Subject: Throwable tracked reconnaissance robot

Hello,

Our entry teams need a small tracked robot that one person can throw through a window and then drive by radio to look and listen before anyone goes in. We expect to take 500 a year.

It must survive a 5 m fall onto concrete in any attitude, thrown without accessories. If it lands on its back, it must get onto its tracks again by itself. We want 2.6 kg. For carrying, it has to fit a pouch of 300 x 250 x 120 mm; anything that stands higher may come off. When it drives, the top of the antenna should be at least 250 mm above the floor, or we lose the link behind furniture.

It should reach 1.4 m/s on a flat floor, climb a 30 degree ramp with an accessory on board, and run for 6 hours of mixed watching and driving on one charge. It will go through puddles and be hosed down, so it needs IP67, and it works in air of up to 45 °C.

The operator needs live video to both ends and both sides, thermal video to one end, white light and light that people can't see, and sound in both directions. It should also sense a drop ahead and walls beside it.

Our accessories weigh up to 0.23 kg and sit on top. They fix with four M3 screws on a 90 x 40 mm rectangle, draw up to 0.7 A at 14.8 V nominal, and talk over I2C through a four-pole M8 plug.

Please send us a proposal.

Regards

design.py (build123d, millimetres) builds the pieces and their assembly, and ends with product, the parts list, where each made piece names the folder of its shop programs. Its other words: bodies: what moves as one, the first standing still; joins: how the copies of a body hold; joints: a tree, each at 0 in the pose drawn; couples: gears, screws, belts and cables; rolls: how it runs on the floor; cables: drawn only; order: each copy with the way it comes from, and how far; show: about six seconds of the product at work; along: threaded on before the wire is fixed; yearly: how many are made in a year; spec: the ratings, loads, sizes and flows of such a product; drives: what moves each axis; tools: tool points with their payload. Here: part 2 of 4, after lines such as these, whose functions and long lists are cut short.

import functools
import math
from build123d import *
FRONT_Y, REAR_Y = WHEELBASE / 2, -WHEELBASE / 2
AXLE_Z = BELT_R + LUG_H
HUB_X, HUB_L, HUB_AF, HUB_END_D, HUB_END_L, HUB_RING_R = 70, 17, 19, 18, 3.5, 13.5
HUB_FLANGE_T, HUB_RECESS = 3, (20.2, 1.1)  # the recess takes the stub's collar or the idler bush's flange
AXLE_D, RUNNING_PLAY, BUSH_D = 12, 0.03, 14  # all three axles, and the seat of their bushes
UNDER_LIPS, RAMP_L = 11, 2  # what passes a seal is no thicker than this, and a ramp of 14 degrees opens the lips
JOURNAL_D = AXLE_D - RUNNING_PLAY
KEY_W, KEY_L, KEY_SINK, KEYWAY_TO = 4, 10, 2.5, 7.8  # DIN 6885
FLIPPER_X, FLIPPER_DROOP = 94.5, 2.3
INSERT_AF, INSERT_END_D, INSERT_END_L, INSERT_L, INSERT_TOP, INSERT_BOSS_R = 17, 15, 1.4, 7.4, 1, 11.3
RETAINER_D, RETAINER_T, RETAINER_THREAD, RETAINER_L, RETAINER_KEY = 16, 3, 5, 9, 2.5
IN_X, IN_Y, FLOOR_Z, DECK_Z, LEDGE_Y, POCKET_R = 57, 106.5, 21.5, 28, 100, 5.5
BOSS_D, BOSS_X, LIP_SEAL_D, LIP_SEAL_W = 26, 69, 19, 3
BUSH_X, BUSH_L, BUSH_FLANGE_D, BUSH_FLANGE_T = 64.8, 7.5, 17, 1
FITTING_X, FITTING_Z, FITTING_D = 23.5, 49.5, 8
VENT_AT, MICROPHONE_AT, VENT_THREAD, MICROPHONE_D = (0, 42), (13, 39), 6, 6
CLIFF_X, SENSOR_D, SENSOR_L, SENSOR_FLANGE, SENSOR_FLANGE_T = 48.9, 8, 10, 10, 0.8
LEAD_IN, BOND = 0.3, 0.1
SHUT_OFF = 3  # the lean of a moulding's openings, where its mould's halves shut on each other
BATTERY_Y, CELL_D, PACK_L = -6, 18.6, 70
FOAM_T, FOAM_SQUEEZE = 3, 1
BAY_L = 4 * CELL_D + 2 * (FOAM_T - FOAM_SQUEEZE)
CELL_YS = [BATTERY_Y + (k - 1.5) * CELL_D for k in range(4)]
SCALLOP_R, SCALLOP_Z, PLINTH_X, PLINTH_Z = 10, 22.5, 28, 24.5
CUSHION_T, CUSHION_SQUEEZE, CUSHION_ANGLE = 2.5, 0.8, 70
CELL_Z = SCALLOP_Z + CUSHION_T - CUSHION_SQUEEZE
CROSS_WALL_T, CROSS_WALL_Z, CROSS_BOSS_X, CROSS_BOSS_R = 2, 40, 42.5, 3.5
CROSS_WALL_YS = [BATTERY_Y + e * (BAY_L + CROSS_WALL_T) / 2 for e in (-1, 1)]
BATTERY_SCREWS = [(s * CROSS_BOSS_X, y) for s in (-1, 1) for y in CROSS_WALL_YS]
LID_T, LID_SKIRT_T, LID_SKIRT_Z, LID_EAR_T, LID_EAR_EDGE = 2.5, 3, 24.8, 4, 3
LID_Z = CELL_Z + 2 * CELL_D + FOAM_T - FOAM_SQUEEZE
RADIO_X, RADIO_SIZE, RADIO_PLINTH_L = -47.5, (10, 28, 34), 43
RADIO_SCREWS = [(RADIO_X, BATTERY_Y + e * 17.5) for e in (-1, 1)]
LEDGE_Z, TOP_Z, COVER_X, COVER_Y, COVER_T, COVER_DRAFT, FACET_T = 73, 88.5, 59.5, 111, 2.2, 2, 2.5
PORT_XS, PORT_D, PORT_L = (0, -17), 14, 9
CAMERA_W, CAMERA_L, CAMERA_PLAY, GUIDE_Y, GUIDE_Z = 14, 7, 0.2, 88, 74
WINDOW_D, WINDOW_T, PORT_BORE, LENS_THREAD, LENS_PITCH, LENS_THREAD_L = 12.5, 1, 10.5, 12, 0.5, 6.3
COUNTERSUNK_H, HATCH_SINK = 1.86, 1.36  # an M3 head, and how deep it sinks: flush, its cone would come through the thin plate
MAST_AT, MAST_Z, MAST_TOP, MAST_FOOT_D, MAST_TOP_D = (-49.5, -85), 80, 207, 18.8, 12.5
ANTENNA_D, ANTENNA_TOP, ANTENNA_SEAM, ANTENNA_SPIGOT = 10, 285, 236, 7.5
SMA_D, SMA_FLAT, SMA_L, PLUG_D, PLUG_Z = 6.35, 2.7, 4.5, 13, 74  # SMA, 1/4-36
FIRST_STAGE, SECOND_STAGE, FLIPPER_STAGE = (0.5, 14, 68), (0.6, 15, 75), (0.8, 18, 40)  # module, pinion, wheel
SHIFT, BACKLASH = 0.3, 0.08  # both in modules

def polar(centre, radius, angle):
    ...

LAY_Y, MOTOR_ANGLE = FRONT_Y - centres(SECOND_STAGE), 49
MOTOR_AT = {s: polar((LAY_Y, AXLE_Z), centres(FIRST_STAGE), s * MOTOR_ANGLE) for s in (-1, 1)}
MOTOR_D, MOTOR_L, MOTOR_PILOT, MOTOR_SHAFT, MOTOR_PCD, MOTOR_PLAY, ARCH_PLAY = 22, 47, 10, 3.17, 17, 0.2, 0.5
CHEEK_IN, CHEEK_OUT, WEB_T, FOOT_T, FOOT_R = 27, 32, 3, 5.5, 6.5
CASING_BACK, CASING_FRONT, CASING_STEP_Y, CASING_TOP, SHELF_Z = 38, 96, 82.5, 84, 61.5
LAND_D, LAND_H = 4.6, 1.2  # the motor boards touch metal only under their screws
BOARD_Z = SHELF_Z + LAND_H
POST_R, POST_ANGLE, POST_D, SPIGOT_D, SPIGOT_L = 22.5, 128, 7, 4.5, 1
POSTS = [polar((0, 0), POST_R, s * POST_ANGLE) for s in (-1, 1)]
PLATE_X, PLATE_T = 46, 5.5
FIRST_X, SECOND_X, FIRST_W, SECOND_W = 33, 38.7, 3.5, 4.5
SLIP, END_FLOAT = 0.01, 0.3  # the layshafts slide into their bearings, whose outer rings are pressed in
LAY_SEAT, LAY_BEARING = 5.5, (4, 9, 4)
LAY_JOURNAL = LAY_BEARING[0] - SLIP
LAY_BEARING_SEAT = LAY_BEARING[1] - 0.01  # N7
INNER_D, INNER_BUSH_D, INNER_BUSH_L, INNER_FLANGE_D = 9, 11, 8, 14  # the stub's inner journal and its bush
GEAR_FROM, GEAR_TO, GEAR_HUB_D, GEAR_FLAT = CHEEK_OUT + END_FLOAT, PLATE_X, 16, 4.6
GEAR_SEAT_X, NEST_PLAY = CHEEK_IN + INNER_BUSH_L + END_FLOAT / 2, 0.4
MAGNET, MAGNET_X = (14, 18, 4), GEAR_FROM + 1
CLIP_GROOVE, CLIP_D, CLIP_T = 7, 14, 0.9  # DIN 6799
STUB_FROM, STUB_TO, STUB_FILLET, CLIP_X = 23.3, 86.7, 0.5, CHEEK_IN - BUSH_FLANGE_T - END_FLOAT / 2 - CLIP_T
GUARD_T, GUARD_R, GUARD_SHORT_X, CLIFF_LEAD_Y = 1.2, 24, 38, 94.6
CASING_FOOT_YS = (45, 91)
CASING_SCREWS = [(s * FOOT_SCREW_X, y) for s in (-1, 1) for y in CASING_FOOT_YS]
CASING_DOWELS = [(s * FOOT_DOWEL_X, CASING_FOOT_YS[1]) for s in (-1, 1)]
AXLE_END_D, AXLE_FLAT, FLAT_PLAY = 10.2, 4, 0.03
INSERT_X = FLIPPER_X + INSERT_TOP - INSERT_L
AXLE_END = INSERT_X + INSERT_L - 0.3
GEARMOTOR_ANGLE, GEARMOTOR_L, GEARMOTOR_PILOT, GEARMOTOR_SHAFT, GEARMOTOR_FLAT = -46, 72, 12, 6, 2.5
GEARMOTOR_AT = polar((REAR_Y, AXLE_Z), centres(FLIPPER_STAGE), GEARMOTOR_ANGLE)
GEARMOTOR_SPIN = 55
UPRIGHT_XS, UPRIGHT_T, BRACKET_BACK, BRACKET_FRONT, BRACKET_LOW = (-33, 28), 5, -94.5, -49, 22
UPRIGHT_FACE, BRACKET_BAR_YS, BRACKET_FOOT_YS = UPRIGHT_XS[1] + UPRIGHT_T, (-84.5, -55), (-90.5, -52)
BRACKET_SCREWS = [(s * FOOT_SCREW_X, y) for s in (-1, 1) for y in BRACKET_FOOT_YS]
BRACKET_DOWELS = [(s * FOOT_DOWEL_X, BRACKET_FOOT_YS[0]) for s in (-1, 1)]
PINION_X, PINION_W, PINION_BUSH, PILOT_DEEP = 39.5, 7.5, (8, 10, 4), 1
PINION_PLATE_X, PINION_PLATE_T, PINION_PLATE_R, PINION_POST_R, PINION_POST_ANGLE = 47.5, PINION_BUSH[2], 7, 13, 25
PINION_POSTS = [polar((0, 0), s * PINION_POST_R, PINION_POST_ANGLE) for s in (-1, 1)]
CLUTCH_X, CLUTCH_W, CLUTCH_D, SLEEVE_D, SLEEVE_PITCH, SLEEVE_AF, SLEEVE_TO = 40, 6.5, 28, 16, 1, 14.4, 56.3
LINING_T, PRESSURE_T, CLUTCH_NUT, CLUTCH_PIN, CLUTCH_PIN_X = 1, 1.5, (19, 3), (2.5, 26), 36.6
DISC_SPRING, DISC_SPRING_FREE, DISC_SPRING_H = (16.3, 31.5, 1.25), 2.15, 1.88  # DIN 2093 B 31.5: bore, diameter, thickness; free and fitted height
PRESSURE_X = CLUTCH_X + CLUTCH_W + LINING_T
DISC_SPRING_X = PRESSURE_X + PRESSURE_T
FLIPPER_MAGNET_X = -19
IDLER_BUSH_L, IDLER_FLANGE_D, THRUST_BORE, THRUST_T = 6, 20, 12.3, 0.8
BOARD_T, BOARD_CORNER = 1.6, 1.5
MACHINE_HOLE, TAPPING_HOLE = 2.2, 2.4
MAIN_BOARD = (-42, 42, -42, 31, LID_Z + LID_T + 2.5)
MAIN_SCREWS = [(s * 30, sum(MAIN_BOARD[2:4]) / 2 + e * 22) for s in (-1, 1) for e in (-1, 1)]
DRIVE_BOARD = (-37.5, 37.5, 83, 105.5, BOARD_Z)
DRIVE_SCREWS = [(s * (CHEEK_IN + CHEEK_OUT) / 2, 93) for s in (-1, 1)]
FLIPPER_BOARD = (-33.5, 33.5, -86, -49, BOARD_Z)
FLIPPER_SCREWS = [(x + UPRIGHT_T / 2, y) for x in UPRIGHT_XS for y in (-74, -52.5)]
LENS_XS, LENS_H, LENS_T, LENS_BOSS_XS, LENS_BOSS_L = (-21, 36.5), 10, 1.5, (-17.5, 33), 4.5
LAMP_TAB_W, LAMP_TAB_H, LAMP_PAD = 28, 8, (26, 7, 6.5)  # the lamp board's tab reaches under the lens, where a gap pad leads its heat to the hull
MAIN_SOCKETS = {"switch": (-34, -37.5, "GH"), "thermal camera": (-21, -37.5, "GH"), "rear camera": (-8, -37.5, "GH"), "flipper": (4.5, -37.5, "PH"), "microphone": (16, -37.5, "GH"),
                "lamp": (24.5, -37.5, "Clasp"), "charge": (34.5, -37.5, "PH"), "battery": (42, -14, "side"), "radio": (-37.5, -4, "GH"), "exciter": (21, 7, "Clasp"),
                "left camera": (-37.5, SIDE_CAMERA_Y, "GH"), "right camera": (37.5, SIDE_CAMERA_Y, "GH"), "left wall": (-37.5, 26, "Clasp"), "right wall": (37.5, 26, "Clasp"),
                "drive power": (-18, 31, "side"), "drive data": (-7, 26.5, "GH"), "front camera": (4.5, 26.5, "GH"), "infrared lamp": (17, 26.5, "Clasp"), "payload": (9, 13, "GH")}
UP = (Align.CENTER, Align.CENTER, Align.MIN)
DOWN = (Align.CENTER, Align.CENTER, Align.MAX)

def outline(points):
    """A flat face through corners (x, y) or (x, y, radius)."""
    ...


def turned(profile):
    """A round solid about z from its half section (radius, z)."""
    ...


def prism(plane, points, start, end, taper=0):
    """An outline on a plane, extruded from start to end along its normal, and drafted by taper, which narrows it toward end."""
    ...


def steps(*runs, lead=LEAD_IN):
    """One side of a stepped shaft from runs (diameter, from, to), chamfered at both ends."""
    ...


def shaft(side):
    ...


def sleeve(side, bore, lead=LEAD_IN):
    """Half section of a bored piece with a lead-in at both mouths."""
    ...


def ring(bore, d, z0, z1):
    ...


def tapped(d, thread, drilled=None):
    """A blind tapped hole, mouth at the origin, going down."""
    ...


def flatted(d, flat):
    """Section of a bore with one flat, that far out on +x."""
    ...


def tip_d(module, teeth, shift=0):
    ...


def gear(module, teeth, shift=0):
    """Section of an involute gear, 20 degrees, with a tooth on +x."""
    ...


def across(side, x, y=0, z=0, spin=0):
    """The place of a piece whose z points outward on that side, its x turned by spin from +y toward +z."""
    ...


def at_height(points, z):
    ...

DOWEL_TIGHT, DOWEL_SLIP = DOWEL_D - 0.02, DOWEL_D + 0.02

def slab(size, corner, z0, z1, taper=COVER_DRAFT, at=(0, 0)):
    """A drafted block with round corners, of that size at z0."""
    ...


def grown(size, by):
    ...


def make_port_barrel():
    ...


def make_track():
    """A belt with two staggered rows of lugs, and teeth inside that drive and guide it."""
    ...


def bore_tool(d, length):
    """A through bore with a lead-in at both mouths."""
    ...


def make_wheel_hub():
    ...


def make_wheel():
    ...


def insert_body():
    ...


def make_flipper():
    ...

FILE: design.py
def make_flipper_insert():
    with BuildPart() as insert:
        add(insert_body())
        with BuildSketch():
            add(flatted(AXLE_END_D, AXLE_FLAT))
        extrude(amount=INSERT_L, mode=Mode.SUBTRACT)
    return insert.part


RETAINER_RUN_OUT, RETAINER_SOCKET, RETAINER_PILOT, RETAINER_EYE = 1.5, 2.4, 2.7, (7, 0.2)  # the eye is a shallow spot face round the socket
RETAINER_SIDE = steps((RETAINER_THREAD, -RETAINER_L, 0), (RETAINER_D, 0, RETAINER_T), lead=0.6)


def make_retainer():
    """Its thread suits its small key: tightened to 2 Nm with weak threadlocker, it comes off at 3.3 Nm at most, and the hardened socket bears 4.9."""
    with BuildPart() as retainer:
        add(turned(shaft(RETAINER_SIDE)))
        with BuildSketch(Plane.XY.offset(RETAINER_T)):
            RegularPolygon(RETAINER_KEY / 2, 6, major_radius=False)
        extrude(amount=-RETAINER_SOCKET, mode=Mode.SUBTRACT)
        with Locations((0, 0, RETAINER_T)):
            Cylinder(RETAINER_EYE[0] / 2, RETAINER_EYE[1], align=DOWN, mode=Mode.SUBTRACT)
        add(turned([(0, RETAINER_T), (RETAINER_KEY / 2, RETAINER_T), (RETAINER_KEY / 2, RETAINER_T - RETAINER_PILOT), (0, RETAINER_T - RETAINER_PILOT - 0.3 * RETAINER_KEY)]), mode=Mode.SUBTRACT)
    return retainer.part


# ---------------------------------------------------------------- flipper drive

AXLE_THREAD, AXLE_DRILLED, AXLE_MOUTH = 10, 48, (5.5, 1.5)
AXLE_HALF = [(JOURNAL_D / 2, INSERT_X - RAMP_L), (UNDER_LIPS / 2, INSERT_X), ((AXLE_END_D - RUNNING_PLAY) / 2, INSERT_X), *steps((AXLE_END_D - RUNNING_PLAY, INSERT_X, AXLE_END))[-2:]]
MAGNET_HUB_RUNS = [(19, FLIPPER_MAGNET_X - 6, FLIPPER_MAGNET_X), (MAGNET[0] - 0.05, FLIPPER_MAGNET_X, FLIPPER_MAGNET_X + MAGNET[2])]
SET_SCREW_X, SET_FLAT, SET_FLAT_W = sum(MAGNET_HUB_RUNS[0][1:]) / 2, 5.5, 5


def make_flipper_axle():
    """Runs in four bushes. 7 kN on an idler bend it with 900 MPa at the hull's bush; at 48 HRC it yields at 1300.
    The seals go on after it: its flatted ends pass under their lips, and its notch and cross hole never meet them."""
    with BuildPart() as axle:
        add(turned(shaft([(r, -z) for r, z in AXLE_HALF[::-1]] + AXLE_HALF)))
        for s in (-1, 1):
            with Locations(Location((0, 0, s * AXLE_END), (90 - 90 * s, 0, 0))):
                add(tapped(RETAINER_THREAD, AXLE_THREAD, AXLE_DRILLED), mode=Mode.SUBTRACT)
                Cylinder(AXLE_MOUTH[0] / 2, AXLE_MOUTH[1], align=DOWN, mode=Mode.SUBTRACT)
            with Locations((AXLE_FLAT - FLAT_PLAY + 2, 0, s * (INSERT_X + 5))):
                Box(4, AXLE_D, 10, mode=Mode.SUBTRACT)
        with Locations((0, SET_FLAT + 1, SET_SCREW_X)):
            Box(AXLE_D, 2, SET_FLAT_W, mode=Mode.SUBTRACT)
        with Locations(clutch_pin_hole()):
            Cylinder(CLUTCH_PIN[0] / 2, 2 * AXLE_D, mode=Mode.SUBTRACT)
    return axle.part


def clutch_pin_hole():
    return Location((0, 0, CLUTCH_PIN_X), (-90, 0, 0))


def set_screw_hole():
    return Location((0, 0, SET_SCREW_X), (-90, 0, 0))


def make_magnet_hub():
    """A set screw on the axle's flat clocks it."""
    with BuildPart() as hub:
        add(turned(sleeve(steps(*MAGNET_HUB_RUNS), AXLE_D + RUNNING_PLAY)))
        with Locations(set_screw_hole()):
            Cylinder(1.5, AXLE_D, align=UP, mode=Mode.SUBTRACT)
    return hub.part


BUSH_TIGHT, BUSH_PLAY, BUSH_LEAD = 0.04, 0.05, 0.25


def bush_section(axle, seat, length, flange):
    """Outside and bore. The bore closes by 0.03 when the bush is pressed in, which leaves 0.05 of play on the journal."""
    return steps((seat + BUSH_TIGHT, -length, 0), (flange, 0, BUSH_FLANGE_T), lead=BUSH_LEAD), axle + BUSH_PLAY


BUSH, INNER_BUSH = bush_section(AXLE_D, BUSH_D, BUSH_L, BUSH_FLANGE_D), bush_section(INNER_D, INNER_BUSH_D, INNER_BUSH_L, INNER_FLANGE_D)


def make_bush():
    """Runs in grease. The hardest landing presses it with 120 MPa on the mean and up to 300 at its outer end, which drawn phosphor bronze bears."""
    return turned(sleeve(*BUSH, BUSH_LEAD))


def make_inner_bush():
    return turned(sleeve(*INNER_BUSH, BUSH_LEAD))


def make_thrust_washer():
    """Lies between the faces of boss and hub on 210 mm2, which bear 14 kN."""
    return turned(ring(THRUST_BORE, BOSS_D, 0, THRUST_T))


# The clutch: two disc springs, each pressed in by 0.27, squeeze the gear between two linings with 930 N; at a friction of 0.3 on a radius of 11.3 it slips at 6.3 Nm.
# It is run in and then set on the bench. 0.1 of wear, some thousands of turns, still leaves 5.2 Nm
CLUTCH_FROM, CLUTCH_NEST = UPRIGHT_FACE + END_FLOAT, (BUSH_FLANGE_D + NEST_PLAY, BUSH_FLANGE_T - END_FLOAT / 2)
CLUTCH_NOSE_D, CLUTCH_FLANGE_X = 21, FLIPPER_BOARD[1] + 1  # the nose passes under the flipper board
CLUTCH_SIDE = steps((CLUTCH_NOSE_D, CLUTCH_FROM, CLUTCH_FLANGE_X), (CLUTCH_D, CLUTCH_FLANGE_X, CLUTCH_X - LINING_T), (SLEEVE_D, CLUTCH_X - LINING_T, SLEEVE_TO), lead=0.6)
CLUTCH_BORE, SLEEVE_FLAT_X, SLEEVE_THREAD_X = AXLE_D + RUNNING_PLAY, PRESSURE_X - 0.5, DISC_SPRING_X + 2


def sleeve_section(play=0):
    """The sleeve's two flats keep the pressure plate from turning."""
    with BuildSketch(mode=Mode.PRIVATE) as section:
        Circle((SLEEVE_D + play) / 2)
        Rectangle(SLEEVE_AF + play, 2 * SLEEVE_D, mode=Mode.INTERSECT)
    return section.sketch


def make_clutch_hub():
    """Pinned to the axle. Until that is in, the recess in its back rests on the flange of the bracket's bush."""
    nest, deep = CLUTCH_NEST
    with BuildPart() as hub:
        add(turned(shaft(CLUTCH_SIDE)))
        with Locations((0, 0, CLUTCH_FROM)):
            Cylinder(nest / 2, deep, align=UP, mode=Mode.SUBTRACT)
        with Locations((0, 0, CLUTCH_FROM + deep)):
            add(bore_tool(CLUTCH_BORE, SLEEVE_TO - CLUTCH_FROM - deep), mode=Mode.SUBTRACT)
        with Locations(*[(s * (SLEEVE_AF / 2 + 1), 0, SLEEVE_FLAT_X) for s in (-1, 1)]):
            Box(2, SLEEVE_D, SLEEVE_TO - SLEEVE_FLAT_X, align=UP, mode=Mode.SUBTRACT)
        with Locations(clutch_pin_hole()):
            Cylinder(CLUTCH_PIN[0] / 2, 2 * CLUTCH_D, mode=Mode.SUBTRACT)
    return hub.part


CLUTCH_GEAR_BORE = SLEEVE_D + 0.05


def make_clutch_gear():
    """Turns on the hub's sleeve when the flippers are struck; both its faces are friction faces."""
    with BuildPart() as wheel:
        with BuildSketch():
            add(gear(FLIPPER_STAGE[0], FLIPPER_STAGE[2]))
        extrude(amount=CLUTCH_W)
        add(bore_tool(CLUTCH_GEAR_BORE, CLUTCH_W), mode=Mode.SUBTRACT)
    return wheel.part


def make_pressure_plate():
    with BuildPart() as plate:
        with BuildSketch():
            Circle(CLUTCH_D / 2)
            add(sleeve_section(0.2), mode=Mode.SUBTRACT)
        extrude(amount=PRESSURE_T)
    return plate.part


PINION_FROM, PINION_TO = UPRIGHT_FACE - PINION_BUSH[2] - PINION_X, PINION_PLATE_X + PINION_PLATE_T - PINION_X
PINION_SHOULDERS = (UPRIGHT_FACE + END_FLOAT / 2 - PINION_X, PINION_PLATE_X - END_FLOAT / 2 - PINION_X)
PINION_JOURNAL, PINION_BORE, PINION_FLAT, PINION_RELIEF = PINION_BUSH[0] - RUNNING_PLAY, GEARMOTOR_SHAFT + 0.1, GEARMOTOR_FLAT + 0.05, (6.2, 5.5)
FLIPPER_PINION_SIDE = steps((PINION_JOURNAL, PINION_FROM, PINION_SHOULDERS[0]), (PINION_BUSH[1], PINION_SHOULDERS[0], 0), (tip_d(*FLIPPER_STAGE[:2]), 0, PINION_W),
                            (PINION_BUSH[1], PINION_W, PINION_SHOULDERS[1]), (PINION_JOURNAL, PINION_SHOULDERS[1], PINION_TO))


def make_flipper_pinion():
    """Runs in a bush on each side, which share the 400 N of its teeth. The gearmotor's shaft floats in its bore and gives only torque, by the flat."""
    with BuildPart() as pinion:
        with BuildSketch():
            add(gear(*FLIPPER_STAGE[:2]))
        extrude(amount=PINION_W)
        add([turned(shaft(FLIPPER_PINION_SIDE[:5])), turned(shaft(FLIPPER_PINION_SIDE[-5:]))])
        with BuildSketch(Plane.XY.offset(PINION_FROM)):
            add(flatted(PINION_BORE, PINION_FLAT))
        extrude(amount=PINION_TO - PINION_FROM, mode=Mode.SUBTRACT)
        with Locations((0, 0, PINION_FROM)):
            Cylinder(PINION_RELIEF[0] / 2, PINION_RELIEF[1], align=UP, mode=Mode.SUBTRACT)
    return pinion.part


PINION_POST_L, PINION_SCREW_SUNK = PINION_PLATE_X - UPRIGHT_FACE, 3.5


def make_pinion_plate():
    """Carries the pinion's outer bush; its two posts are spigoted into the bracket."""
    with BuildPart() as plate:
        with BuildSketch() as plan:
            Circle(PINION_PLATE_R)
            SlotCenterToCenter(2 * PINION_POST_R, POST_D + 1, rotation=PINION_POST_ANGLE)
            fillet([v for v in plan.vertices() if abs(math.hypot(v.X, v.Y) - PINION_PLATE_R) < 0.01], 3.2)
            Circle(PINION_BUSH[1] / 2, mode=Mode.SUBTRACT)
        extrude(amount=PINION_PLATE_T)
        with Locations(*PINION_POSTS):
            Cylinder(POST_D / 2, PINION_POST_L, align=DOWN)
            Cylinder(SPIGOT_D / 2 - 0.02, PINION_POST_L + SPIGOT_L, align=DOWN)
        with Locations(*at_height(PINION_POSTS, PINION_PLATE_T)):
            CounterBoreHole(1.35, 2.4, PINION_SCREW_SUNK)
    return plate.part


def face_screws(centre, spin):
    """The three screws of a motor's face, as (y, z)."""
    return [polar(centre, MOTOR_PCD / 2, spin + 120 * k) for k in range(3)]


BOARD_THREAD = 4.4
BRACKET_SIDE = [(BRACKET_BACK, DECK_Z), (-84.5, DECK_Z, 5.5), (-80, BRACKET_LOW + 1.5, 3), (-72, BRACKET_LOW), (-60.5, BRACKET_LOW), (-54.5, DECK_Z, 5.5), (BRACKET_FRONT, DECK_Z),
                (BRACKET_FRONT, BOARD_Z), (BRACKET_BACK, BOARD_Z, REAR_Y - BRACKET_BACK)]


def bracket_window():
    """The opening in the bracket's foot, between its two bars."""
    with BuildSketch(mode=Mode.PRIVATE) as window:
        with Locations((0, sum(BRACKET_BAR_YS) / 2)):
            Rectangle(2 * UPRIGHT_XS[1], BRACKET_BAR_YS[1] - BRACKET_BAR_YS[0])
        fillet(window.vertices(), 3.2)
    return window.sketch


def make_flipper_bracket():
    """Two uprights on two bars. Both carry a bush of the axle and the flipper board; one takes the gearmotor's face and the pinion's inner bush, the other the tail."""
    left, right = UPRIGHT_XS[0], UPRIGHT_FACE
    with BuildPart() as bracket:
        add([prism(Plane.YZ, BRACKET_SIDE, x, x + UPRIGHT_T) for x in UPRIGHT_XS])
        with BuildSketch(Plane.XY.offset(DECK_Z)):
            with Locations((0, BRACKET_BACK)):
                Rectangle(2 * UPRIGHT_XS[1], BRACKET_FRONT - BRACKET_BACK, align=(Align.CENTER, Align.MIN))
            add(bracket_window(), mode=Mode.SUBTRACT)
        extrude(amount=FOOT_T)
        with Locations((0, REAR_Y, SHELF_Z)):
            Box(2 * IN_X, 2 * (BRACKET_FRONT - REAR_Y), LAND_H, align=UP, mode=Mode.SUBTRACT)
        with Locations(*at_height(FLIPPER_SCREWS, SHELF_Z)):
            Cylinder(LAND_D / 2, LAND_H, align=UP)
        with Locations((0, REAR_Y, AXLE_Z)):
            Cylinder(BUSH_D / 2, 2 * right, rotation=(0, 90, 0), mode=Mode.SUBTRACT)
        with BuildSketch(Plane.YZ.offset(left)):
            with Locations(GEARMOTOR_AT):
                Circle((MOTOR_D + MOTOR_PLAY) / 2)
        extrude(amount=UPRIGHT_XS[1] - left, mode=Mode.SUBTRACT)
        with BuildSketch(Plane.YZ.offset(UPRIGHT_XS[1])):
            with Locations(GEARMOTOR_AT):
                Circle(PINION_BUSH[1] / 2)
            with Locations(*face_screws(GEARMOTOR_AT, GEARMOTOR_SPIN)):
                Circle(1.35)
        extrude(amount=UPRIGHT_T, mode=Mode.SUBTRACT)
        with Locations(across(1, UPRIGHT_XS[1], *GEARMOTOR_AT)):
            Cylinder(GEARMOTOR_PILOT / 2, PILOT_DEEP, align=UP, mode=Mode.SUBTRACT)
        with Locations(*[across(1, right, *GEARMOTOR_AT) * Pos(x, y) for x, y in PINION_POSTS]):
            CounterBoreHole(1.25, SPIGOT_D / 2, SPIGOT_L + 0.2, UPRIGHT_T + 2)
        for places, d in ((BRACKET_SCREWS, 3.4), (BRACKET_DOWELS, DOWEL_SLIP)):
            with Locations(*at_height(places, DECK_Z)):
                Cylinder(d / 2, FOOT_T, align=UP, mode=Mode.SUBTRACT)
        with Locations(*at_height(FLIPPER_SCREWS, BOARD_Z)):
            add(tapped(2, BOARD_THREAD), mode=Mode.SUBTRACT)
    return bracket.part


# ---------------------------------------------------------------- track drives

CASING_SIDE = [(CASING_BACK, DECK_Z), (55, DECK_Z, 4.5), (62, 22.3), (76, 22.3), (83, DECK_Z, 4.5), (CASING_FRONT, DECK_Z), (CASING_FRONT, BOARD_Z), (CASING_STEP_Y + 7, SHELF_Z + 6),
               (73, CASING_TOP, 6), (52, CASING_TOP, 5), (CASING_BACK, 71.5, 3), (CASING_BACK, 65, 3), (47, 59, 4.5), (47, 43, 4.5), (CASING_BACK, 37, 3)]
FACE_SCREW_SUNK = 2.2


def casing_windows():
    """The openings in the casing's foot, between its two bars."""
    with BuildSketch(mode=Mode.PRIVATE) as windows:
        with Locations(*[(s * (CHEEK_IN + WEB_T / 2) / 2, sum(CASING_FOOT_YS) / 2) for s in (-1, 1)]):
            RectangleRounded(CHEEK_IN - WEB_T / 2, CASING_FOOT_YS[1] - CASING_FOOT_YS[0] - 8, FOOT_R)
    return windows.sketch


def make_motor_casing():
    """Two cheeks and a web on two bars. The motors lie one over the other, each with its face on its own cheek; arches 6.3 deep carry the roof over the upper one.
    The middle arch takes 4.2 kN at 300 MPa, and uses 0.12 of the 0.25 of air over the motor."""
    with BuildPart() as casing:
        add([prism(Plane.YZ, CASING_SIDE, x0, x1) for x0, x1 in ((-CHEEK_OUT, -CHEEK_IN), (-WEB_T / 2, WEB_T / 2), (CHEEK_IN, CHEEK_OUT))])
        with BuildSketch(Plane.XY.offset(DECK_Z)):
            with Locations((0, CASING_BACK)):
                Rectangle(2 * CHEEK_IN, CASING_FRONT - CASING_BACK, align=(Align.CENTER, Align.MIN))
            add(casing_windows(), mode=Mode.SUBTRACT)
        extrude(amount=FOOT_T)
        with Locations((0, CASING_STEP_Y, SHELF_Z)):
            Box(2 * CHEEK_OUT, 20, 20, align=(Align.CENTER, Align.MIN, Align.MIN), mode=Mode.SUBTRACT)
        with Locations(*at_height(DRIVE_SCREWS, SHELF_Z)):
            Cylinder(LAND_D / 2, LAND_H, align=UP)
        with Locations((0, FRONT_Y, AXLE_Z)):
            Cylinder(INNER_BUSH_D / 2, 2 * CHEEK_OUT, rotation=(0, 90, 0), mode=Mode.SUBTRACT)
        for s in (-1, 1):
            with Locations(across(s, CHEEK_IN, *MOTOR_AT[s])):
                Cylinder((MOTOR_D + ARCH_PLAY) / 2, CHEEK_IN + CHEEK_OUT, align=DOWN, mode=Mode.SUBTRACT)
                Cylinder(MOTOR_PILOT / 2, CHEEK_OUT - CHEEK_IN, align=UP, mode=Mode.SUBTRACT)
            with Locations(*[across(s, CHEEK_OUT, y, z) for y, z in face_screws(MOTOR_AT[s], s * MOTOR_ANGLE)]):
                CounterBoreHole(1.1, 2.05, FACE_SCREW_SUNK, CHEEK_OUT - CHEEK_IN)
            with Locations(across(s, CHEEK_OUT, LAY_Y, AXLE_Z)):
                CounterBoreHole(3.8, LAY_BEARING_SEAT / 2, LAY_BEARING[2], CHEEK_OUT - CHEEK_IN)
            with Locations(*[across(s, CHEEK_OUT, LAY_Y + y, AXLE_Z + z) for y, z in POSTS]):
                Cylinder(SPIGOT_D / 2, SPIGOT_L + 0.2, align=DOWN, mode=Mode.SUBTRACT)
                add(tapped(2.5, CHEEK_OUT - CHEEK_IN + 1, CHEEK_OUT - CHEEK_IN + 2), mode=Mode.SUBTRACT)
        for places, d in ((CASING_SCREWS, 3.4), (CASING_DOWELS, DOWEL_SLIP)):
            with Locations(*at_height(places, DECK_Z)):
                Cylinder(d / 2, FOOT_T, align=UP, mode=Mode.SUBTRACT)
        with Locations(*at_height(DRIVE_SCREWS, BOARD_Z)):
            add(tapped(2, BOARD_THREAD), mode=Mode.SUBTRACT)
    return casing.part


POST_L, POST_SCREW_SUNK = PLATE_X - CHEEK_OUT, 4.5


def make_gear_plate():
    """Carries the layshaft's outer bearing; its two posts are spigoted into the cheek."""
    with BuildPart() as plate:
        with BuildSketch() as plan:
            Circle(7)
            for x, y in POSTS:
                with Locations((x / 2, y / 2)):
                    SlotCenterToCenter(POST_R, POST_D, rotation=math.degrees(math.atan2(y, x)))
            fillet([v for v in plan.vertices() if abs(math.hypot(v.X, v.Y) - 7) < 0.01 and v.X < 6], 3.2)
        extrude(amount=PLATE_T)
        with Locations(*POSTS):
            Cylinder(POST_D / 2, POST_L, align=DOWN)
            Cylinder(SPIGOT_D / 2 - 0.02, POST_L + SPIGOT_L, align=DOWN)
        with Locations(*at_height(POSTS, PLATE_T)):
            CounterBoreHole(1.35, 2.4, POST_SCREW_SUNK)
        with Locations(Rot(180, 0, 0)):
            CounterBoreHole(3.8, LAY_BEARING_SEAT / 2, LAY_BEARING[2], PLATE_T)
    return plate.part


GUARD_BACK, GUARD_FLOOR, GUARD_NOTCH_R = -15.5, PLATE_X - GUARD_T, POST_D / 2 + 0.05


def guard_plan(inset):
    """Round the output gear, and back to the gear plate's posts."""
    r, at_post = GUARD_R + GUARD_T - inset, POSTS[1][1] + POST_D / 2 + GUARD_T + 0.4 - inset
    half = [(GUARD_BACK + inset, at_post), (10, r, 30), (FRONT_Y - LAY_Y + r, r, r - 0.1)]
    return half + [(p[0], -p[1], *p[2:]) for p in half[::-1]]


@functools.cache
def guard_room():
    """The guard's hollow, and all beyond its rim: the wall is short past the lay wheel and the drive board, and the hull's end wall closes it in front."""
    gear_y, far = FRONT_Y - LAY_Y, 100
    rim = [(-far, GUARD_SHORT_X), (GUARD_BACK + 2, GUARD_SHORT_X), (GUARD_BACK + 4, CHEEK_OUT), (gear_y - 3, CHEEK_OUT), (gear_y - 1, GUARD_SHORT_X), (far, GUARD_SHORT_X), (far, 0), (-far, 0)]
    with BuildPart(mode=Mode.PRIVATE) as room:
        add(prism(Plane.XY, guard_plan(GUARD_T), GUARD_FLOOR, CHEEK_OUT - 1, -0.6))
        add(prism(Plane.XZ, rim, -far, far))
        add(prism(Plane.XY, [(gear_y + 15, 7), (gear_y + 15, -7), *[polar((gear_y, 0), GUARD_R + 6, s * 25) for s in (-1, 1)]], GUARD_FLOOR, CHEEK_OUT, -SHUT_OFF))
        with Locations(*at_height(POSTS, PLATE_X)):
            Cone(GUARD_NOTCH_R + POST_L * math.tan(math.radians(SHUT_OFF)), GUARD_NOTCH_R, POST_L, align=DOWN)
    return room.part


def make_gear_guard():
    """Shuts the gears off from the leads and keeps their grease in. It sits on the gear plate's posts, clamped between plate and cheek, and holds the output gear until the axle is in."""
    gear_y = FRONT_Y - LAY_Y
    with BuildPart() as guard:
        add(prism(Plane.XY, guard_plan(0), PLATE_X, CHEEK_OUT, -0.6))
        with Locations((IN_Y - 0.5 - LAY_Y, 0, PLATE_X)):
            Box(5, 2 * GUARD_R, PLATE_X - CHEEK_OUT, align=(Align.MIN, Align.CENTER, Align.MAX), mode=Mode.SUBTRACT)
        add(guard_room(), mode=Mode.SUBTRACT)
        with BuildSketch(Plane.XY.offset(GUARD_FLOOR)):
            Circle(tip_d(*SECOND_STAGE[:2], SHIFT) / 2 + 0.7)
            with Locations((gear_y, 0)):
                Circle(GEAR_HUB_D / 2 + NEST_PLAY)
        extrude(amount=GUARD_T, mode=Mode.SUBTRACT)
        # The cliff sensor's lead is glued in between two ribs
        add([slab((GUARD_T, 16), 0.4, PLATE_X, CLIFF_X + 1.2, 1, (CLIFF_LEAD_Y - LAY_Y + s * (GUARD_T + 1.3) / 2, 0)) for s in (-1, 1)])
    return guard.part


MOTOR_PINION_X, MOTOR_PINION_W, MOTOR_PINION_BORE, MOTOR_FLAT = 32.6, 5.4, 3.2, 1.3

def make_motor_pinion():
    """Slides onto the motor's shaft without force, up to the end of the flat that drives it; retaining compound keeps it there."""
    with BuildPart() as pinion:
        with BuildSketch():
            add(gear(*FIRST_STAGE[:2], SHIFT))
        extrude(amount=MOTOR_PINION_W)
        with BuildSketch():
            add(flatted(MOTOR_PINION_BORE, MOTOR_FLAT))
        extrude(amount=MOTOR_PINION_W, mode=Mode.SUBTRACT)
        Cone(MOTOR_PINION_BORE / 2 + 0.1, MOTOR_FLAT - 0.1, MOTOR_PINION_BORE / 2 - MOTOR_FLAT + 0.2, align=UP, mode=Mode.SUBTRACT)
    return pinion.part


LAY_HOLES, LAY_HOLE_R, LAY_HOLE_D = 6, 10, 8


def make_lay_wheel():
    with BuildPart() as wheel:
        with BuildSketch():
            add(gear(FIRST_STAGE[0], FIRST_STAGE[2], -SHIFT))
            with PolarLocations(LAY_HOLE_R, LAY_HOLES):
                Circle(LAY_HOLE_D / 2, mode=Mode.SUBTRACT)
        extrude(amount=FIRST_W)
        add(bore_tool(LAY_SEAT, FIRST_W), mode=Mode.SUBTRACT)
    return wheel.part


LAY_TEETH = (FIRST_X + FIRST_W, PLATE_X - 1)
LAY_SHOULDERS = (CHEEK_OUT + END_FLOAT / 2, PLATE_X - END_FLOAT / 2)
LAY_RUNS = [(LAY_JOURNAL, CHEEK_OUT - LAY_BEARING[2], LAY_SHOULDERS[0]), (LAY_SEAT + 0.02, LAY_SHOULDERS[0], LAY_TEETH[0]), (tip_d(*SECOND_STAGE[:2], SHIFT), *LAY_TEETH),
            (LAY_SEAT, LAY_TEETH[1], LAY_SHOULDERS[1]), (LAY_JOURNAL, LAY_SHOULDERS[1], PLATE_X + LAY_BEARING[2])]


def make_layshaft():
    """The second pinion, cut on its shaft."""
    with BuildPart() as lay:
        add(turned(shaft(steps(*LAY_RUNS[:2], (LAY_SEAT - 1, *LAY_TEETH), *LAY_RUNS[3:]))))
        with BuildSketch(Plane.XY.offset(LAY_TEETH[0])):
            add(gear(*SECOND_STAGE[:2], SHIFT))
        extrude(amount=LAY_TEETH[1] - LAY_TEETH[0])
    return lay.part


OUTPUT_DISC = (tip_d(SECOND_STAGE[0], SECOND_STAGE[2], -SHIFT), SECOND_X, SECOND_X + SECOND_W)
OUTPUT_RUNS = [(MAGNET[0] - 0.05, GEAR_FROM, MAGNET_X + MAGNET[2]), (GEAR_HUB_D, MAGNET_X + MAGNET[2], SECOND_X), OUTPUT_DISC, (GEAR_HUB_D, OUTPUT_DISC[2], GEAR_TO)]
OUTPUT_HOLES, OUTPUT_HOLE_R, OUTPUT_HOLE_D = 6, 14.2, 10.5


def output_side(runs):
    return [(r, z, 0.5) if 2 * r == GEAR_HUB_D and z in OUTPUT_DISC[1:] else (r, z) for r, z in steps(*runs)]


def make_output_gear():
    """Its nose lies loosely over the end of the cheek's bush and its hub in the guard, so the module holds it before the axle is in. The flat in its bore drives the axle."""
    side = output_side(OUTPUT_RUNS)
    with BuildPart() as wheel:
        with BuildSketch(Plane.XY.offset(SECOND_X)):
            add(gear(SECOND_STAGE[0], SECOND_STAGE[2], -SHIFT))
            with PolarLocations(OUTPUT_HOLE_R, OUTPUT_HOLES):
                Circle(OUTPUT_HOLE_D / 2, mode=Mode.SUBTRACT)
        extrude(amount=SECOND_W)
        add(turned(shaft([*side[:5], *[(GEAR_HUB_D / 2 + 0.6, z) for z in OUTPUT_DISC[1:]], *side[-3:]])))
        with BuildSketch(Plane.XY.offset(GEAR_FROM)):
            add(flatted(UNDER_LIPS, GEAR_FLAT))
        extrude(amount=GEAR_TO - GEAR_FROM, mode=Mode.SUBTRACT)
        with Locations((0, 0, GEAR_FROM)):
            Cylinder((INNER_BUSH_D + NEST_PLAY) / 2, GEAR_SEAT_X - GEAR_FROM, align=UP, mode=Mode.SUBTRACT)
        with Locations((0, 0, GEAR_TO)):
            Cone(GEAR_FLAT - LEAD_IN, UNDER_LIPS / 2 + LEAD_IN, UNDER_LIPS / 2 - GEAR_FLAT + 2 * LEAD_IN, align=DOWN, mode=Mode.SUBTRACT)
    return wheel.part


STUB_COLLAR_D, STUB_COLLAR_XS, STUB_RAMP_X, RUN_OUT_R = 16, (HUB_X + 0.1, HUB_X + HUB_RECESS[1]), GEAR_TO + 1, 2
STUB_RUNS = [(INNER_D - RUNNING_PLAY, STUB_FROM, GEAR_SEAT_X + 0.6), (UNDER_LIPS - 0.04, GEAR_SEAT_X + 0.6, STUB_RAMP_X), (JOURNAL_D, STUB_RAMP_X + RAMP_L, STUB_COLLAR_XS[0]),
             (STUB_COLLAR_D, *STUB_COLLAR_XS), (JOURNAL_D, STUB_COLLAR_XS[1], STUB_TO)]
STUB_FLAT, STUB_THREAD, STUB_DRILLED, KEY_X = GEAR_FLAT - FLAT_PLAY, 10.5, 32, (STUB_COLLAR_XS[1] + HUB_X + HUB_L) / 2


def stub_side(runs, lead=LEAD_IN):
    """The roots of its three shoulders are round, and the gear's seat begins with a chamfer."""
    side = steps(*runs, lead=lead)
    for k in (2, 6, 9):
        side[k] = (*side[k], STUB_FILLET)
    r, z = side[3]
    side[3:4] = [(r - lead, z), (r, z + lead)]
    return side


def make_stub_axle():
    """7 kN on its wheel bend it with 900 MPa at the hull's bush and where the flat runs out; at 48 HRC it yields at 1300. Only its ramp and its journal touch the seal."""
    with BuildPart() as axle:
        add(turned(shaft(stub_side(STUB_RUNS))))
        add(turned(ring(CLIP_GROOVE, AXLE_D, CLIP_X - 0.05, CLIP_X + CLIP_T)), mode=Mode.SUBTRACT)
        with Locations((0, 0, STUB_TO)):
            add(tapped(5, STUB_THREAD, STUB_DRILLED), mode=Mode.SUBTRACT)
        add(prism(Plane.XZ, [(STUB_FLAT, STUB_FROM), (STUB_FLAT, STUB_RAMP_X, RUN_OUT_R), (AXLE_D, STUB_RAMP_X), (AXLE_D, STUB_FROM)], -AXLE_D, AXLE_D), mode=Mode.SUBTRACT)
        with BuildSketch(Plane.YZ.offset(AXLE_D / 2 - KEY_SINK)):
            with Locations((0, KEY_X)):
                SlotOverall(KEY_L, KEY_W, rotation=90)
        extrude(amount=KEY_W, mode=Mode.SUBTRACT)
    return axle.part


# ---------------------------------------------------------------- battery cover and boards

LID_ROOM, LID_CORNER, LID_DRAFT = (PACK_L + 2 * (FOAM_T - FOAM_SQUEEZE) - 0.4, BAY_L), 3, 0.7  # under its top
LID_FILLET = LID_SKIRT_T / 2  # between top and skirts; outside, one wall more
LEAD_Y, LEAD_Z, LEAD_WINDOW_W = MAIN_SOCKETS["battery"][1], 55, 11  # where the battery's lead leaves


def lid_room():
    with BuildPart(mode=Mode.PRIVATE) as room:
        add(slab(LID_ROOM, LID_CORNER, LID_Z, LID_SKIRT_Z - 1, -LID_DRAFT, (0, BATTERY_Y)))
        fillet(room.faces().sort_by(Axis.Z)[-1].edges(), LID_FILLET)
    return room.part


def lid_below():
    """All under the cover's rim, which lies on the cross walls and, between them, reaches down to the kerbs."""
    half = [(BAY_L / 2 - 8, LID_SKIRT_Z), (BAY_L / 2 - 5, CROSS_WALL_Z), (100, CROSS_WALL_Z), (100, 0)]
    return prism(Plane.YZ, [(BATTERY_Y + y, z) for y, z in half + [(-y, z) for y, z in half[::-1]]], -100, 100)


def lid_window():
    """Round at its foot, and open upward through the cover's edge."""
    half, foot, top = LEAD_WINDOW_W / 2, LEAD_Z - 2, LID_Z + LID_T
    flare = (top - foot) * math.tan(math.radians(SHUT_OFF))
    with BuildPart(mode=Mode.PRIVATE) as window:
        add(slab((12, LEAD_WINDOW_W), 3, foot, top, -SHUT_OFF, (PACK_L / 2 + 4.5, LEAD_Y)))
        add(prism(Plane.YZ, [(LEAD_Y - half, foot, 3), (LEAD_Y + half, foot, 3), (LEAD_Y + half + flare, top), (LEAD_Y - half - flare, top)], 0, IN_X), mode=Mode.INTERSECT)
    return window.part


@functools.cache
def lid_outside():
    with BuildPart(mode=Mode.PRIVATE) as skin:
        add(slab(grown(LID_ROOM, LID_SKIRT_T), LID_CORNER + LID_SKIRT_T, LID_Z + LID_T, LID_SKIRT_Z - 1, -LID_DRAFT, (0, BATTERY_Y)))
        fillet(skin.faces().sort_by(Axis.Z)[-1].edges(), LID_FILLET + LID_T)
        for x, y in BATTERY_SCREWS:
            s, e = math.copysign(1, x), math.copysign(1, y)
            lug = [(x - s * 9, y + e * LID_EAR_EDGE), (x + s * CROSS_BOSS_R, y + e * LID_EAR_EDGE, 3), (x + s * CROSS_BOSS_R, y - e * 5.8, 4), (x - s * 9, y - e * 5.8)]
            add(prism(Plane.XY, lug, CROSS_WALL_Z, CROSS_WALL_Z + LID_EAR_T, 1))
        # The gate's pad: from here the fibres run along the side skirts
        add(slab((8, LID_EAR_EDGE), 0.5, CROSS_WALL_Z, CROSS_WALL_Z + 2, 1, (0, CROSS_WALL_YS[1] + LID_EAR_EDGE / 2)))
        with Locations(*at_height(MAIN_SCREWS, LID_Z + LID_T)):
            Cone(2.6, 2.4, MAIN_BOARD[4] - LID_Z - LID_T, align=UP)
    return skin.part


def make_battery_cover():
    """Its side skirts are beams between four lugs, and the pads under its top lie close beside them: the pack's 2.8 kN, upward or sideways, stress it with 85 MPa."""
    with BuildPart() as lid:
        add(lid_outside())
        add([lid_room(), lid_below(), lid_window()], mode=Mode.SUBTRACT)
        with Locations(*at_height(MAIN_SCREWS, MAIN_BOARD[4])):
            Cylinder(0.85, MAIN_BOARD[4] - LID_Z, align=DOWN, mode=Mode.SUBTRACT)
        with Locations(*at_height(BATTERY_SCREWS, CROSS_WALL_Z)):
            Cone(1.65, 1.75, LID_EAR_T, align=UP, mode=Mode.SUBTRACT)
    return lid.part


TOP_PAD, TOP_PAD_X, SIDE_PAD = (8, 4 * CELL_D - 4), 28.5, (62, 27)


def make_battery_pad():
    """Lies over the ends of the cells."""
    with BuildPart() as foam:
        with BuildSketch():
            RectangleRounded(*TOP_PAD, 2)
        extrude(amount=FOAM_T)
    return foam.part


def make_side_pad():
    """One on each upright face of the pack; the lead passes through the notch of one."""
    with BuildPart() as foam:
        with BuildSketch():
            RectangleRounded(*SIDE_PAD, 2)
            with Locations((LEAD_Y - BATTERY_Y, SIDE_PAD[1] / 2)):
                RectangleRounded(LEAD_WINDOW_W - 2, 7, 2, mode=Mode.SUBTRACT)
        extrude(amount=FOAM_T)
    return foam.part


def board_corners(extent, tab=None):
    """Counter-clockwise; a tab of that width and height hangs from the lower edge, at x = 0."""
    x0, x1, y0, y1 = extent[:4]
    below = [(-tab[0] / 2, y0), (-tab[0] / 2, y0 - tab[1]), (tab[0] / 2, y0 - tab[1]), (tab[0] / 2, y0)] if tab else []
    return [(x1, y1), (x0, y1), (x0, y0), *below, (x1, y0)]


def board(extent, screws, hole, tab=None):
    with BuildPart() as plate:
        with BuildSketch():
            add(outline([(x, y, BOARD_CORNER) for x, y in board_corners(extent, tab)]))
            with Locations(*screws):
                Circle(hole / 2, mode=Mode.SUBTRACT)
        extrude(amount=BOARD_T)
    return plate.part


LAMP_BOARD, LAMP_SCREWS = (*LENS_XS, -LENS_H / 2, LENS_H / 2), [(x, 0) for x in LENS_BOSS_XS]


def make_main_board():
    return board(MAIN_BOARD, MAIN_SCREWS, TAPPING_HOLE)


def make_drive_board():
    return board(DRIVE_BOARD, DRIVE_SCREWS, MACHINE_HOLE)


def make_flipper_board():
    return board(FLIPPER_BOARD, FLIPPER_SCREWS, MACHINE_HOLE)


def make_lamp_board():
    return board(LAMP_BOARD, LAMP_SCREWS, TAPPING_HOLE, (LAMP_TAB_W, LAMP_TAB_H))


# ---------------------------------------------------------------- bought parts

def screw(d, length, head, key):
    """head: its half section from the bearing face up."""
    with BuildPart() as part:
        add(turned([(0, -length), (0.38 * d, -length), (d / 2, 0.12 * d - length), (d / 2, 0), *head, (0, head[-1][1])]))
        with BuildSketch(Plane.XY.offset(head[-1][1])):
            RegularPolygon(key / 2, 6, major_radius=False)
        extrude(amount=-0.55 * head[-1][1], mode=Mode.SUBTRACT)
    return part.part


def cap_screw(d, length):
    head, key = {2: (3.8, 1.5), 2.5: (4.5, 2), 3: (5.5, 2.5)}[d]
    return screw(d, length, [(head / 2, 0), (head / 2, 0.9 * d), (head / 2 - 0.08 * d, d)], key)


def button_screw(d, length):
    r, high = 0.95 * d, 0.55 * d
    return screw(d, length, [(r, 0), (r, 0.15 * high), (0.9 * r, 0.42 * high), (0.7 * r, 0.75 * high), (0.45 * r, high)], {3: 2, 5: 3}[d])


def countersunk_screw(length):
    """M3; z = 0 is where the head's cone meets the thread, and the length includes the head."""
    return screw(3, length - COUNTERSUNK_H, [(2.8, 1.3), (2.8, COUNTERSUNK_H)], 2)


def tapping_screw(length):
    with BuildPart() as part:
        add(turned([(0, -length), (0.2, -length), (1.1, 1.8 - length), (1.1, 0), (2.1, 0), (2.1, 1), (1.4, 1.8), (0, 1.8)]))
        with Locations(Location((0, 0, 1.8)), Location((0, 0, 1.8), (0, 0, 90))):
            Box(2, 0.5, 1, align=DOWN, mode=Mode.SUBTRACT)
    return part.part


SET_SCREW_L = 4


def make_set_screw():
    with BuildPart() as part:
        add(turned([(0, -SET_SCREW_L), (1.15, -SET_SCREW_L), (1.5, 0.35 - SET_SCREW_L), (1.5, 0), (0, 0)]))
        with BuildSketch():
            RegularPolygon(0.75, 6, major_radius=False)
        extrude(amount=-1.5, mode=Mode.SUBTRACT)
    return part.part


def nut(thread, af, thick):
    with BuildPart() as part:
        with BuildSketch():
            RegularPolygon(af / 2, 6, major_radius=False)
            Circle(thread / 2, mode=Mode.SUBTRACT)
        extrude(amount=thick)
    return part.part


def bearing_rings(size):
    bore, d, width = size
    split = bore + 0.32 * (d - bore)
    return turned(ring(bore, split, 0, width)), turned(ring(split + 0.2, d, 0, width))


def make_lip_seal():
    """Its open side and main lip face +z, outward, so that water presses the lip shut; the second lip keeps the bush's grease in."""
    r, rim, w = AXLE_D / 2, LIP_SEAL_D / 2, LIP_SEAL_W
    return turned([(rim, 0), (rim, w), (rim - 1, w), (rim - 1, 1), (r + 1.4, 1), (r + 0.9, w - 0.3), (r + 0.4, w - 0.3), (r - 0.2, w - 0.8), (r + 0.6, 1), (r - 0.1, 0.2), (r - 0.1, 0)])


def make_idler_bush():
    bore = AXLE_D + RUNNING_PLAY
    return turned([(bore / 2, -IDLER_BUSH_L), (BUSH_D / 2 - LEAD_IN, -IDLER_BUSH_L), (BUSH_D / 2, LEAD_IN - IDLER_BUSH_L), (BUSH_D / 2, 0),
                   (IDLER_FLANGE_D / 2, 0), (IDLER_FLANGE_D / 2, BUSH_FLANGE_T), (bore / 2, BUSH_FLANGE_T)])


def make_disc_spring():
    """As fitted; it stands on its bore's edge."""
    (bore, d, thick), high = DISC_SPRING, DISC_SPRING_H
    return turned([(bore / 2, 0), (d / 2, high - thick), (d / 2, high), (bore / 2, thick)])


def make_clip():
    r, jaw = CLIP_D / 2, 0.44 * CLIP_GROOVE
    with BuildPart() as clip:
        with BuildSketch():
            Circle(r)
            Circle(CLIP_GROOVE / 2, mode=Mode.SUBTRACT)
            Polygon((0, jaw), (-2, jaw), (-r, 0.6 * r), (-r, -0.6 * r), (-2, -jaw), (0, -jaw), align=None, mode=Mode.SUBTRACT)
        extrude(amount=CLIP_T)
    return clip.part


def make_key():
    with BuildPart() as key:
        with BuildSketch(Plane.YZ):
            SlotOverall(KEY_L, KEY_W, rotation=90)
        extrude(amount=KEY_W)
    return key.part


def motor_case(length, pilot, shaft_d, screw_d, joint=None):
    """A 22 mm motor with its face on z = 0; joint: where its gearhead ends."""
    r = MOTOR_D / 2
    seam = [(r, -joint - 0.4), (r - 0.4, -joint), (r, -joint + 0.4)] if joint else []
    with BuildPart() as case:
        add(turned([(0, -length), (r - 0.5, -length), (r, 0.5 - length), *seam, (r, -0.3), (r - 0.3, 0), (pilot / 2 - 0.02, 0), (pilot / 2 - 0.02, 0.5), (shaft_d / 2 + 0.05, 0.5), (shaft_d / 2 + 0.05, -15), (0, -15)]))
        with Locations(*face_screws((0, 0), 0)):
            Cylinder(screw_d / 2, 4.5, align=DOWN, mode=Mode.SUBTRACT)
    return case.part


def make_drive_rotor():
    with BuildPart() as rotor:
        add(turned(shaft(steps((MOTOR_SHAFT, -14.9, MOTOR_PINION_X + MOTOR_PINION_W - CHEEK_IN)))))
        with Locations((MOTOR_FLAT - FLAT_PLAY, 0, MOTOR_PINION_X - CHEEK_IN)):
            Box(2, MOTOR_SHAFT, MOTOR_PINION_W, align=(Align.MIN, Align.CENTER, Align.MIN), mode=Mode.SUBTRACT)
    return rotor.part


def make_gearmotor_shaft():
    with BuildPart() as output:
        add(turned(shaft(steps((GEARMOTOR_SHAFT - 0.02, -14.9, 20)))))
        with Locations((GEARMOTOR_FLAT - 0.01, 0, 6)):
            Box(2, GEARMOTOR_SHAFT, 20, align=(Align.MIN, Align.CENTER, Align.MIN), mode=Mode.SUBTRACT)
    return output.part


def make_battery():
    """Eight sleeved 18650 cells between two end boards, one of them the protection circuit."""
    cells = [(y - BATTERY_Y, (k + 0.5) * CELL_D) for y in CELL_YS for k in (0, 1)]
    with BuildPart() as pack:
        with BuildSketch(Plane.YZ):
            with Locations(*cells):
                Circle(CELL_D / 2)
            with Locations((0, CELL_D)):
                Rectangle(3 * CELL_D + 6, CELL_D + 6)
        extrude(amount=32.5, both=True)
        with Locations((0, 0, CELL_D)):
            Box(PACK_L, 3 * CELL_D + 12, CELL_D + 10)
    return pack.part


def make_cell_cushion():
    """A strip of foam that lines a scallop."""
    with BuildPart() as strip:
        with BuildSketch(Plane.YZ):
            with Locations((0, SCALLOP_R)):
                Circle(SCALLOP_R)
                Circle(SCALLOP_R - CUSHION_T, mode=Mode.SUBTRACT)
            add(outline([(0, SCALLOP_R), *[polar((0, SCALLOP_R), 2 * SCALLOP_R, s * CUSHION_ANGLE / 2 - 90) for s in (-1, 1)]]), mode=Mode.INTERSECT)
        extrude(amount=PLINTH_X, both=True)
    return strip.part


RADIO_PAD, BOARD_PAD = (7, 24, 1), (WEB_T, 12, 1.5)


def make_radio():
    with BuildPart() as radio:
        Box(*RADIO_SIZE, align=UP)
        fillet(radio.edges().filter_by(Axis.X).group_by(Axis.Z)[-1], 2)
        Box(RADIO_SIZE[0] - 1, RADIO_PLINTH_L - 1, FOOT_T, align=UP)
        Box(RADIO_PAD[0] + 0.6, RADIO_PAD[1] + 2, 0.8, align=UP, mode=Mode.SUBTRACT)
        with Locations(*[(0, y - BATTERY_Y, 0) for _, y in RADIO_SCREWS]):
            Cylinder(1.7, FOOT_T, align=UP, mode=Mode.SUBTRACT)
    return radio.part


CAMERA_NOSE = 5.5


def make_camera(square=True):
    """M12 nose, seated on the end of a port barrel, with the lens in its face. A camera's body is square to its image, the lamp's is round."""
    r = LENS_THREAD / 2
    with BuildPart() as camera:
        with BuildSketch():
            if square:
                RectangleRounded(CAMERA_W, CAMERA_W, 1)
            else:
                Circle(CAMERA_W / 2 - CAMERA_PLAY)
        extrude(amount=-CAMERA_L)
        add(turned([(0, 0), (r, 0), (r, CAMERA_NOSE - 0.4), (r - 0.4, CAMERA_NOSE), (4, CAMERA_NOSE), (3.2, CAMERA_NOSE - 1), (1.8, CAMERA_NOSE - 0.3), (0, CAMERA_NOSE)]))
    return camera.part


def plug_sensor(d, length, eye):
    """A sealed round sensor whose face lies on z = 0."""
    return turned([(0, -length), (d / 2 - 0.3, -length), (d / 2, 0.3 - length), (d / 2, -0.3), (d / 2 - 0.3, 0), (eye / 2 + 0.4, 0), (eye / 2, -0.5), (0, -0.5)])


def flanged_sensor(eye, square=False):
    """Its flange is bonded to the outside of the wall; a camera's is square, and stands on the cover's ledge."""
    with BuildPart() as sensor:
        with BuildSketch():
            if square:
                RectangleRounded(SENSOR_FLANGE, SENSOR_FLANGE, 1)
            else:
                Circle(SENSOR_FLANGE / 2)
            Circle(eye / 2 + 0.4, mode=Mode.SUBTRACT)
        extrude(amount=SENSOR_FLANGE_T)
        Cylinder(SENSOR_D / 2, SENSOR_L - SENSOR_FLANGE_T, align=DOWN)
    return sensor.part


FITTING_L, PAYLOAD_SOCKET_L, FITTING_HEAD_D, PAYLOAD_FLANGE_D, PANEL_NUT = 10, 6, 10.5, 13, (10, 2.5)
PANEL_SEAL_T, PANEL_SEAL_FITTED = 0.5, 0.4


def fitting(length, under_head, head_d, *face):
    """A threaded body behind z = 0, and in front of it a head."""
    r = FITTING_D / 2
    return turned([(0, -length), (r - 0.5, -length), (r, 0.5 - length), (r, under_head), (head_d / 2, under_head), *face])


def make_switch():
    """The button lies 1.5 below the rim of the hull's ring."""
    return fitting(FITTING_L, PANEL_SEAL_FITTED, FITTING_HEAD_D, (FITTING_HEAD_D / 2, 2), (3.6, 2), (3.4, 1.5), (3.2, 2.7, 0.6), (0, 3))


def make_payload_socket():
    """Its wide flange carries a seal of its own."""
    return fitting(PAYLOAD_SOCKET_L, 0, PAYLOAD_FLANGE_D, (PAYLOAD_FLANGE_D / 2, 1.1), (3.4, 1.1), (3.2, 0.8), (3, 1.1), (0, 1.1))


def make_charge_port():
    """Its cap lies 1 below the rim of the hull's ring."""
    return fitting(FITTING_L, PANEL_SEAL_FITTED, FITTING_HEAD_D, (FITTING_HEAD_D / 2, 1.4), (4.8, 1.4), (4.8, 3.5, 0.8), (0.8, 3.5), (0.8, 3), (0, 3))


def make_vent():
    with BuildPart() as vent:
        add(turned([(1.5, -4), (VENT_THREAD / 2, -4), (VENT_THREAD / 2, 0), (4, 0), (4, 2.4, 0.8), (0, 2.4), (0, 1), (1.5, 1)]))
        add(nut(VENT_THREAD, 8.5, 1.2))
    return vent.part


JACK_FLANGE_T, JACK_TAIL = PLUG_Z - LEDGE_Z, 6.5


def make_antenna_jack():
    """SMA bulkhead jack, mounted from outside; its sealing flange bears on z = 0, and a flat on its lower thread keeps it from turning."""
    r, top = SMA_D / 2, JACK_FLANGE_T + SMA_L
    with BuildPart() as jack:
        add(turned([(0, -JACK_TAIL), (r, -JACK_TAIL), (r, 0), (PLUG_D / 2, 0), (PLUG_D / 2, JACK_FLANGE_T), (r, JACK_FLANGE_T), (r, top), (0, top)]))
        with Locations((SMA_FLAT + 1, 0, 0)):
            Box(2, SMA_D, JACK_TAIL, align=DOWN, mode=Mode.SUBTRACT)
    return jack.part


def make_antenna():
    """A sleeve with a nub at its seam, and above it the thinner tip with a domed cap."""
    r, high, seam = ANTENNA_D / 2, ANTENNA_TOP - MAST_TOP, ANTENNA_SEAM - MAST_TOP
    tip, cap = r - 0.2, high - 4
    with BuildPart() as antenna:
        add(turned([(0, -12), (ANTENNA_SPIGOT / 2, -12), (ANTENNA_SPIGOT / 2, 0), (r + 0.2, 0), (r + 0.2, seam - 0.4), (r - 0.4, seam), (tip, seam + 0.4),
                    (tip, cap - 0.3), (tip - 0.2, cap), (tip, cap + 0.3), (tip, high, 3.2), (0, high)]))
        with Locations(Location((0, 0, seam - 2), (0, 0, 135))):
            Box(r + 1.4, 2, 2, align=(Align.MIN, Align.CENTER, Align.CENTER))
    return antenna.part


# ---------------------------------------------------------------- assembly

def meshed(spin, teeth, mate_teeth, toward):
    """The spin of a gear that lies in the direction toward from its mate, whose spin is given."""
    return toward + 180 + 180 / mate_teeth - (spin - toward) * teeth / mate_teeth


SIDES = (-1, 1)  # copy 1 is on the -x side, copy 2 on the +x side
LAY_SPIN = meshed(90, SECOND_STAGE[2], SECOND_STAGE[1], 180)
ROTOR_SPIN = {s: meshed(0, FIRST_STAGE[2], FIRST_STAGE[1], s * MOTOR_ANGLE) for s in SIDES}
PINION_SPIN = 90
CLUTCH_SPIN = meshed(PINION_SPIN, FLIPPER_STAGE[1], FLIPPER_STAGE[2], 180 + GEARMOTOR_ANGLE)


def front(side, x, spin=90):
    return across(side, x, FRONT_Y, AXLE_Z, spin)


def rear(side, x, spin=-FLIPPER_DROOP):
    return across(side, x, REAR_Y, AXLE_Z, spin)


def lay(side, x, spin=0):
    return across(side, x, LAY_Y, AXLE_Z, spin)


if __name__ == "__main__":
    track, wheel, hub, flipper, insert = make_track(), make_wheel(), make_wheel_hub(), make_flipper(), make_flipper_insert()
    bush, barrel, camera, magnet = make_bush(), make_port_barrel(), make_camera(), turned(ring(*MAGNET[:2], 0, MAGNET[2]))
    window, sensor, lip_seal = turned(ring(0, WINDOW_D, 0, WINDOW_T)), flanged_sensor(5.5), make_lip_seal()
    lay_inner, lay_outer = bearing_rings(LAY_BEARING)
    m2x5, flip = cap_screw(2, 5), Rot(180, 0, 0)
    wheel_places = [front(s, 0) for s in SIDES] + [rear(s, 0, 90) for s in SIDES]
    plate_place, pack_middle = across(1, PINION_PLATE_X, *GEARMOTOR_AT), Location((0, BATTERY_Y, CELL_Z + CELL_D))
    pack_faces = [pack_middle * Rot(0, 0, 90 * k) * across(1, (BAY_L if k % 2 else LID_ROOM[0] + 0.6) / 2 - FOAM_T) for k in range(4)]
    ports = [(-1, PORT_XS[0]), *[(1, x) for x in PORT_XS]]
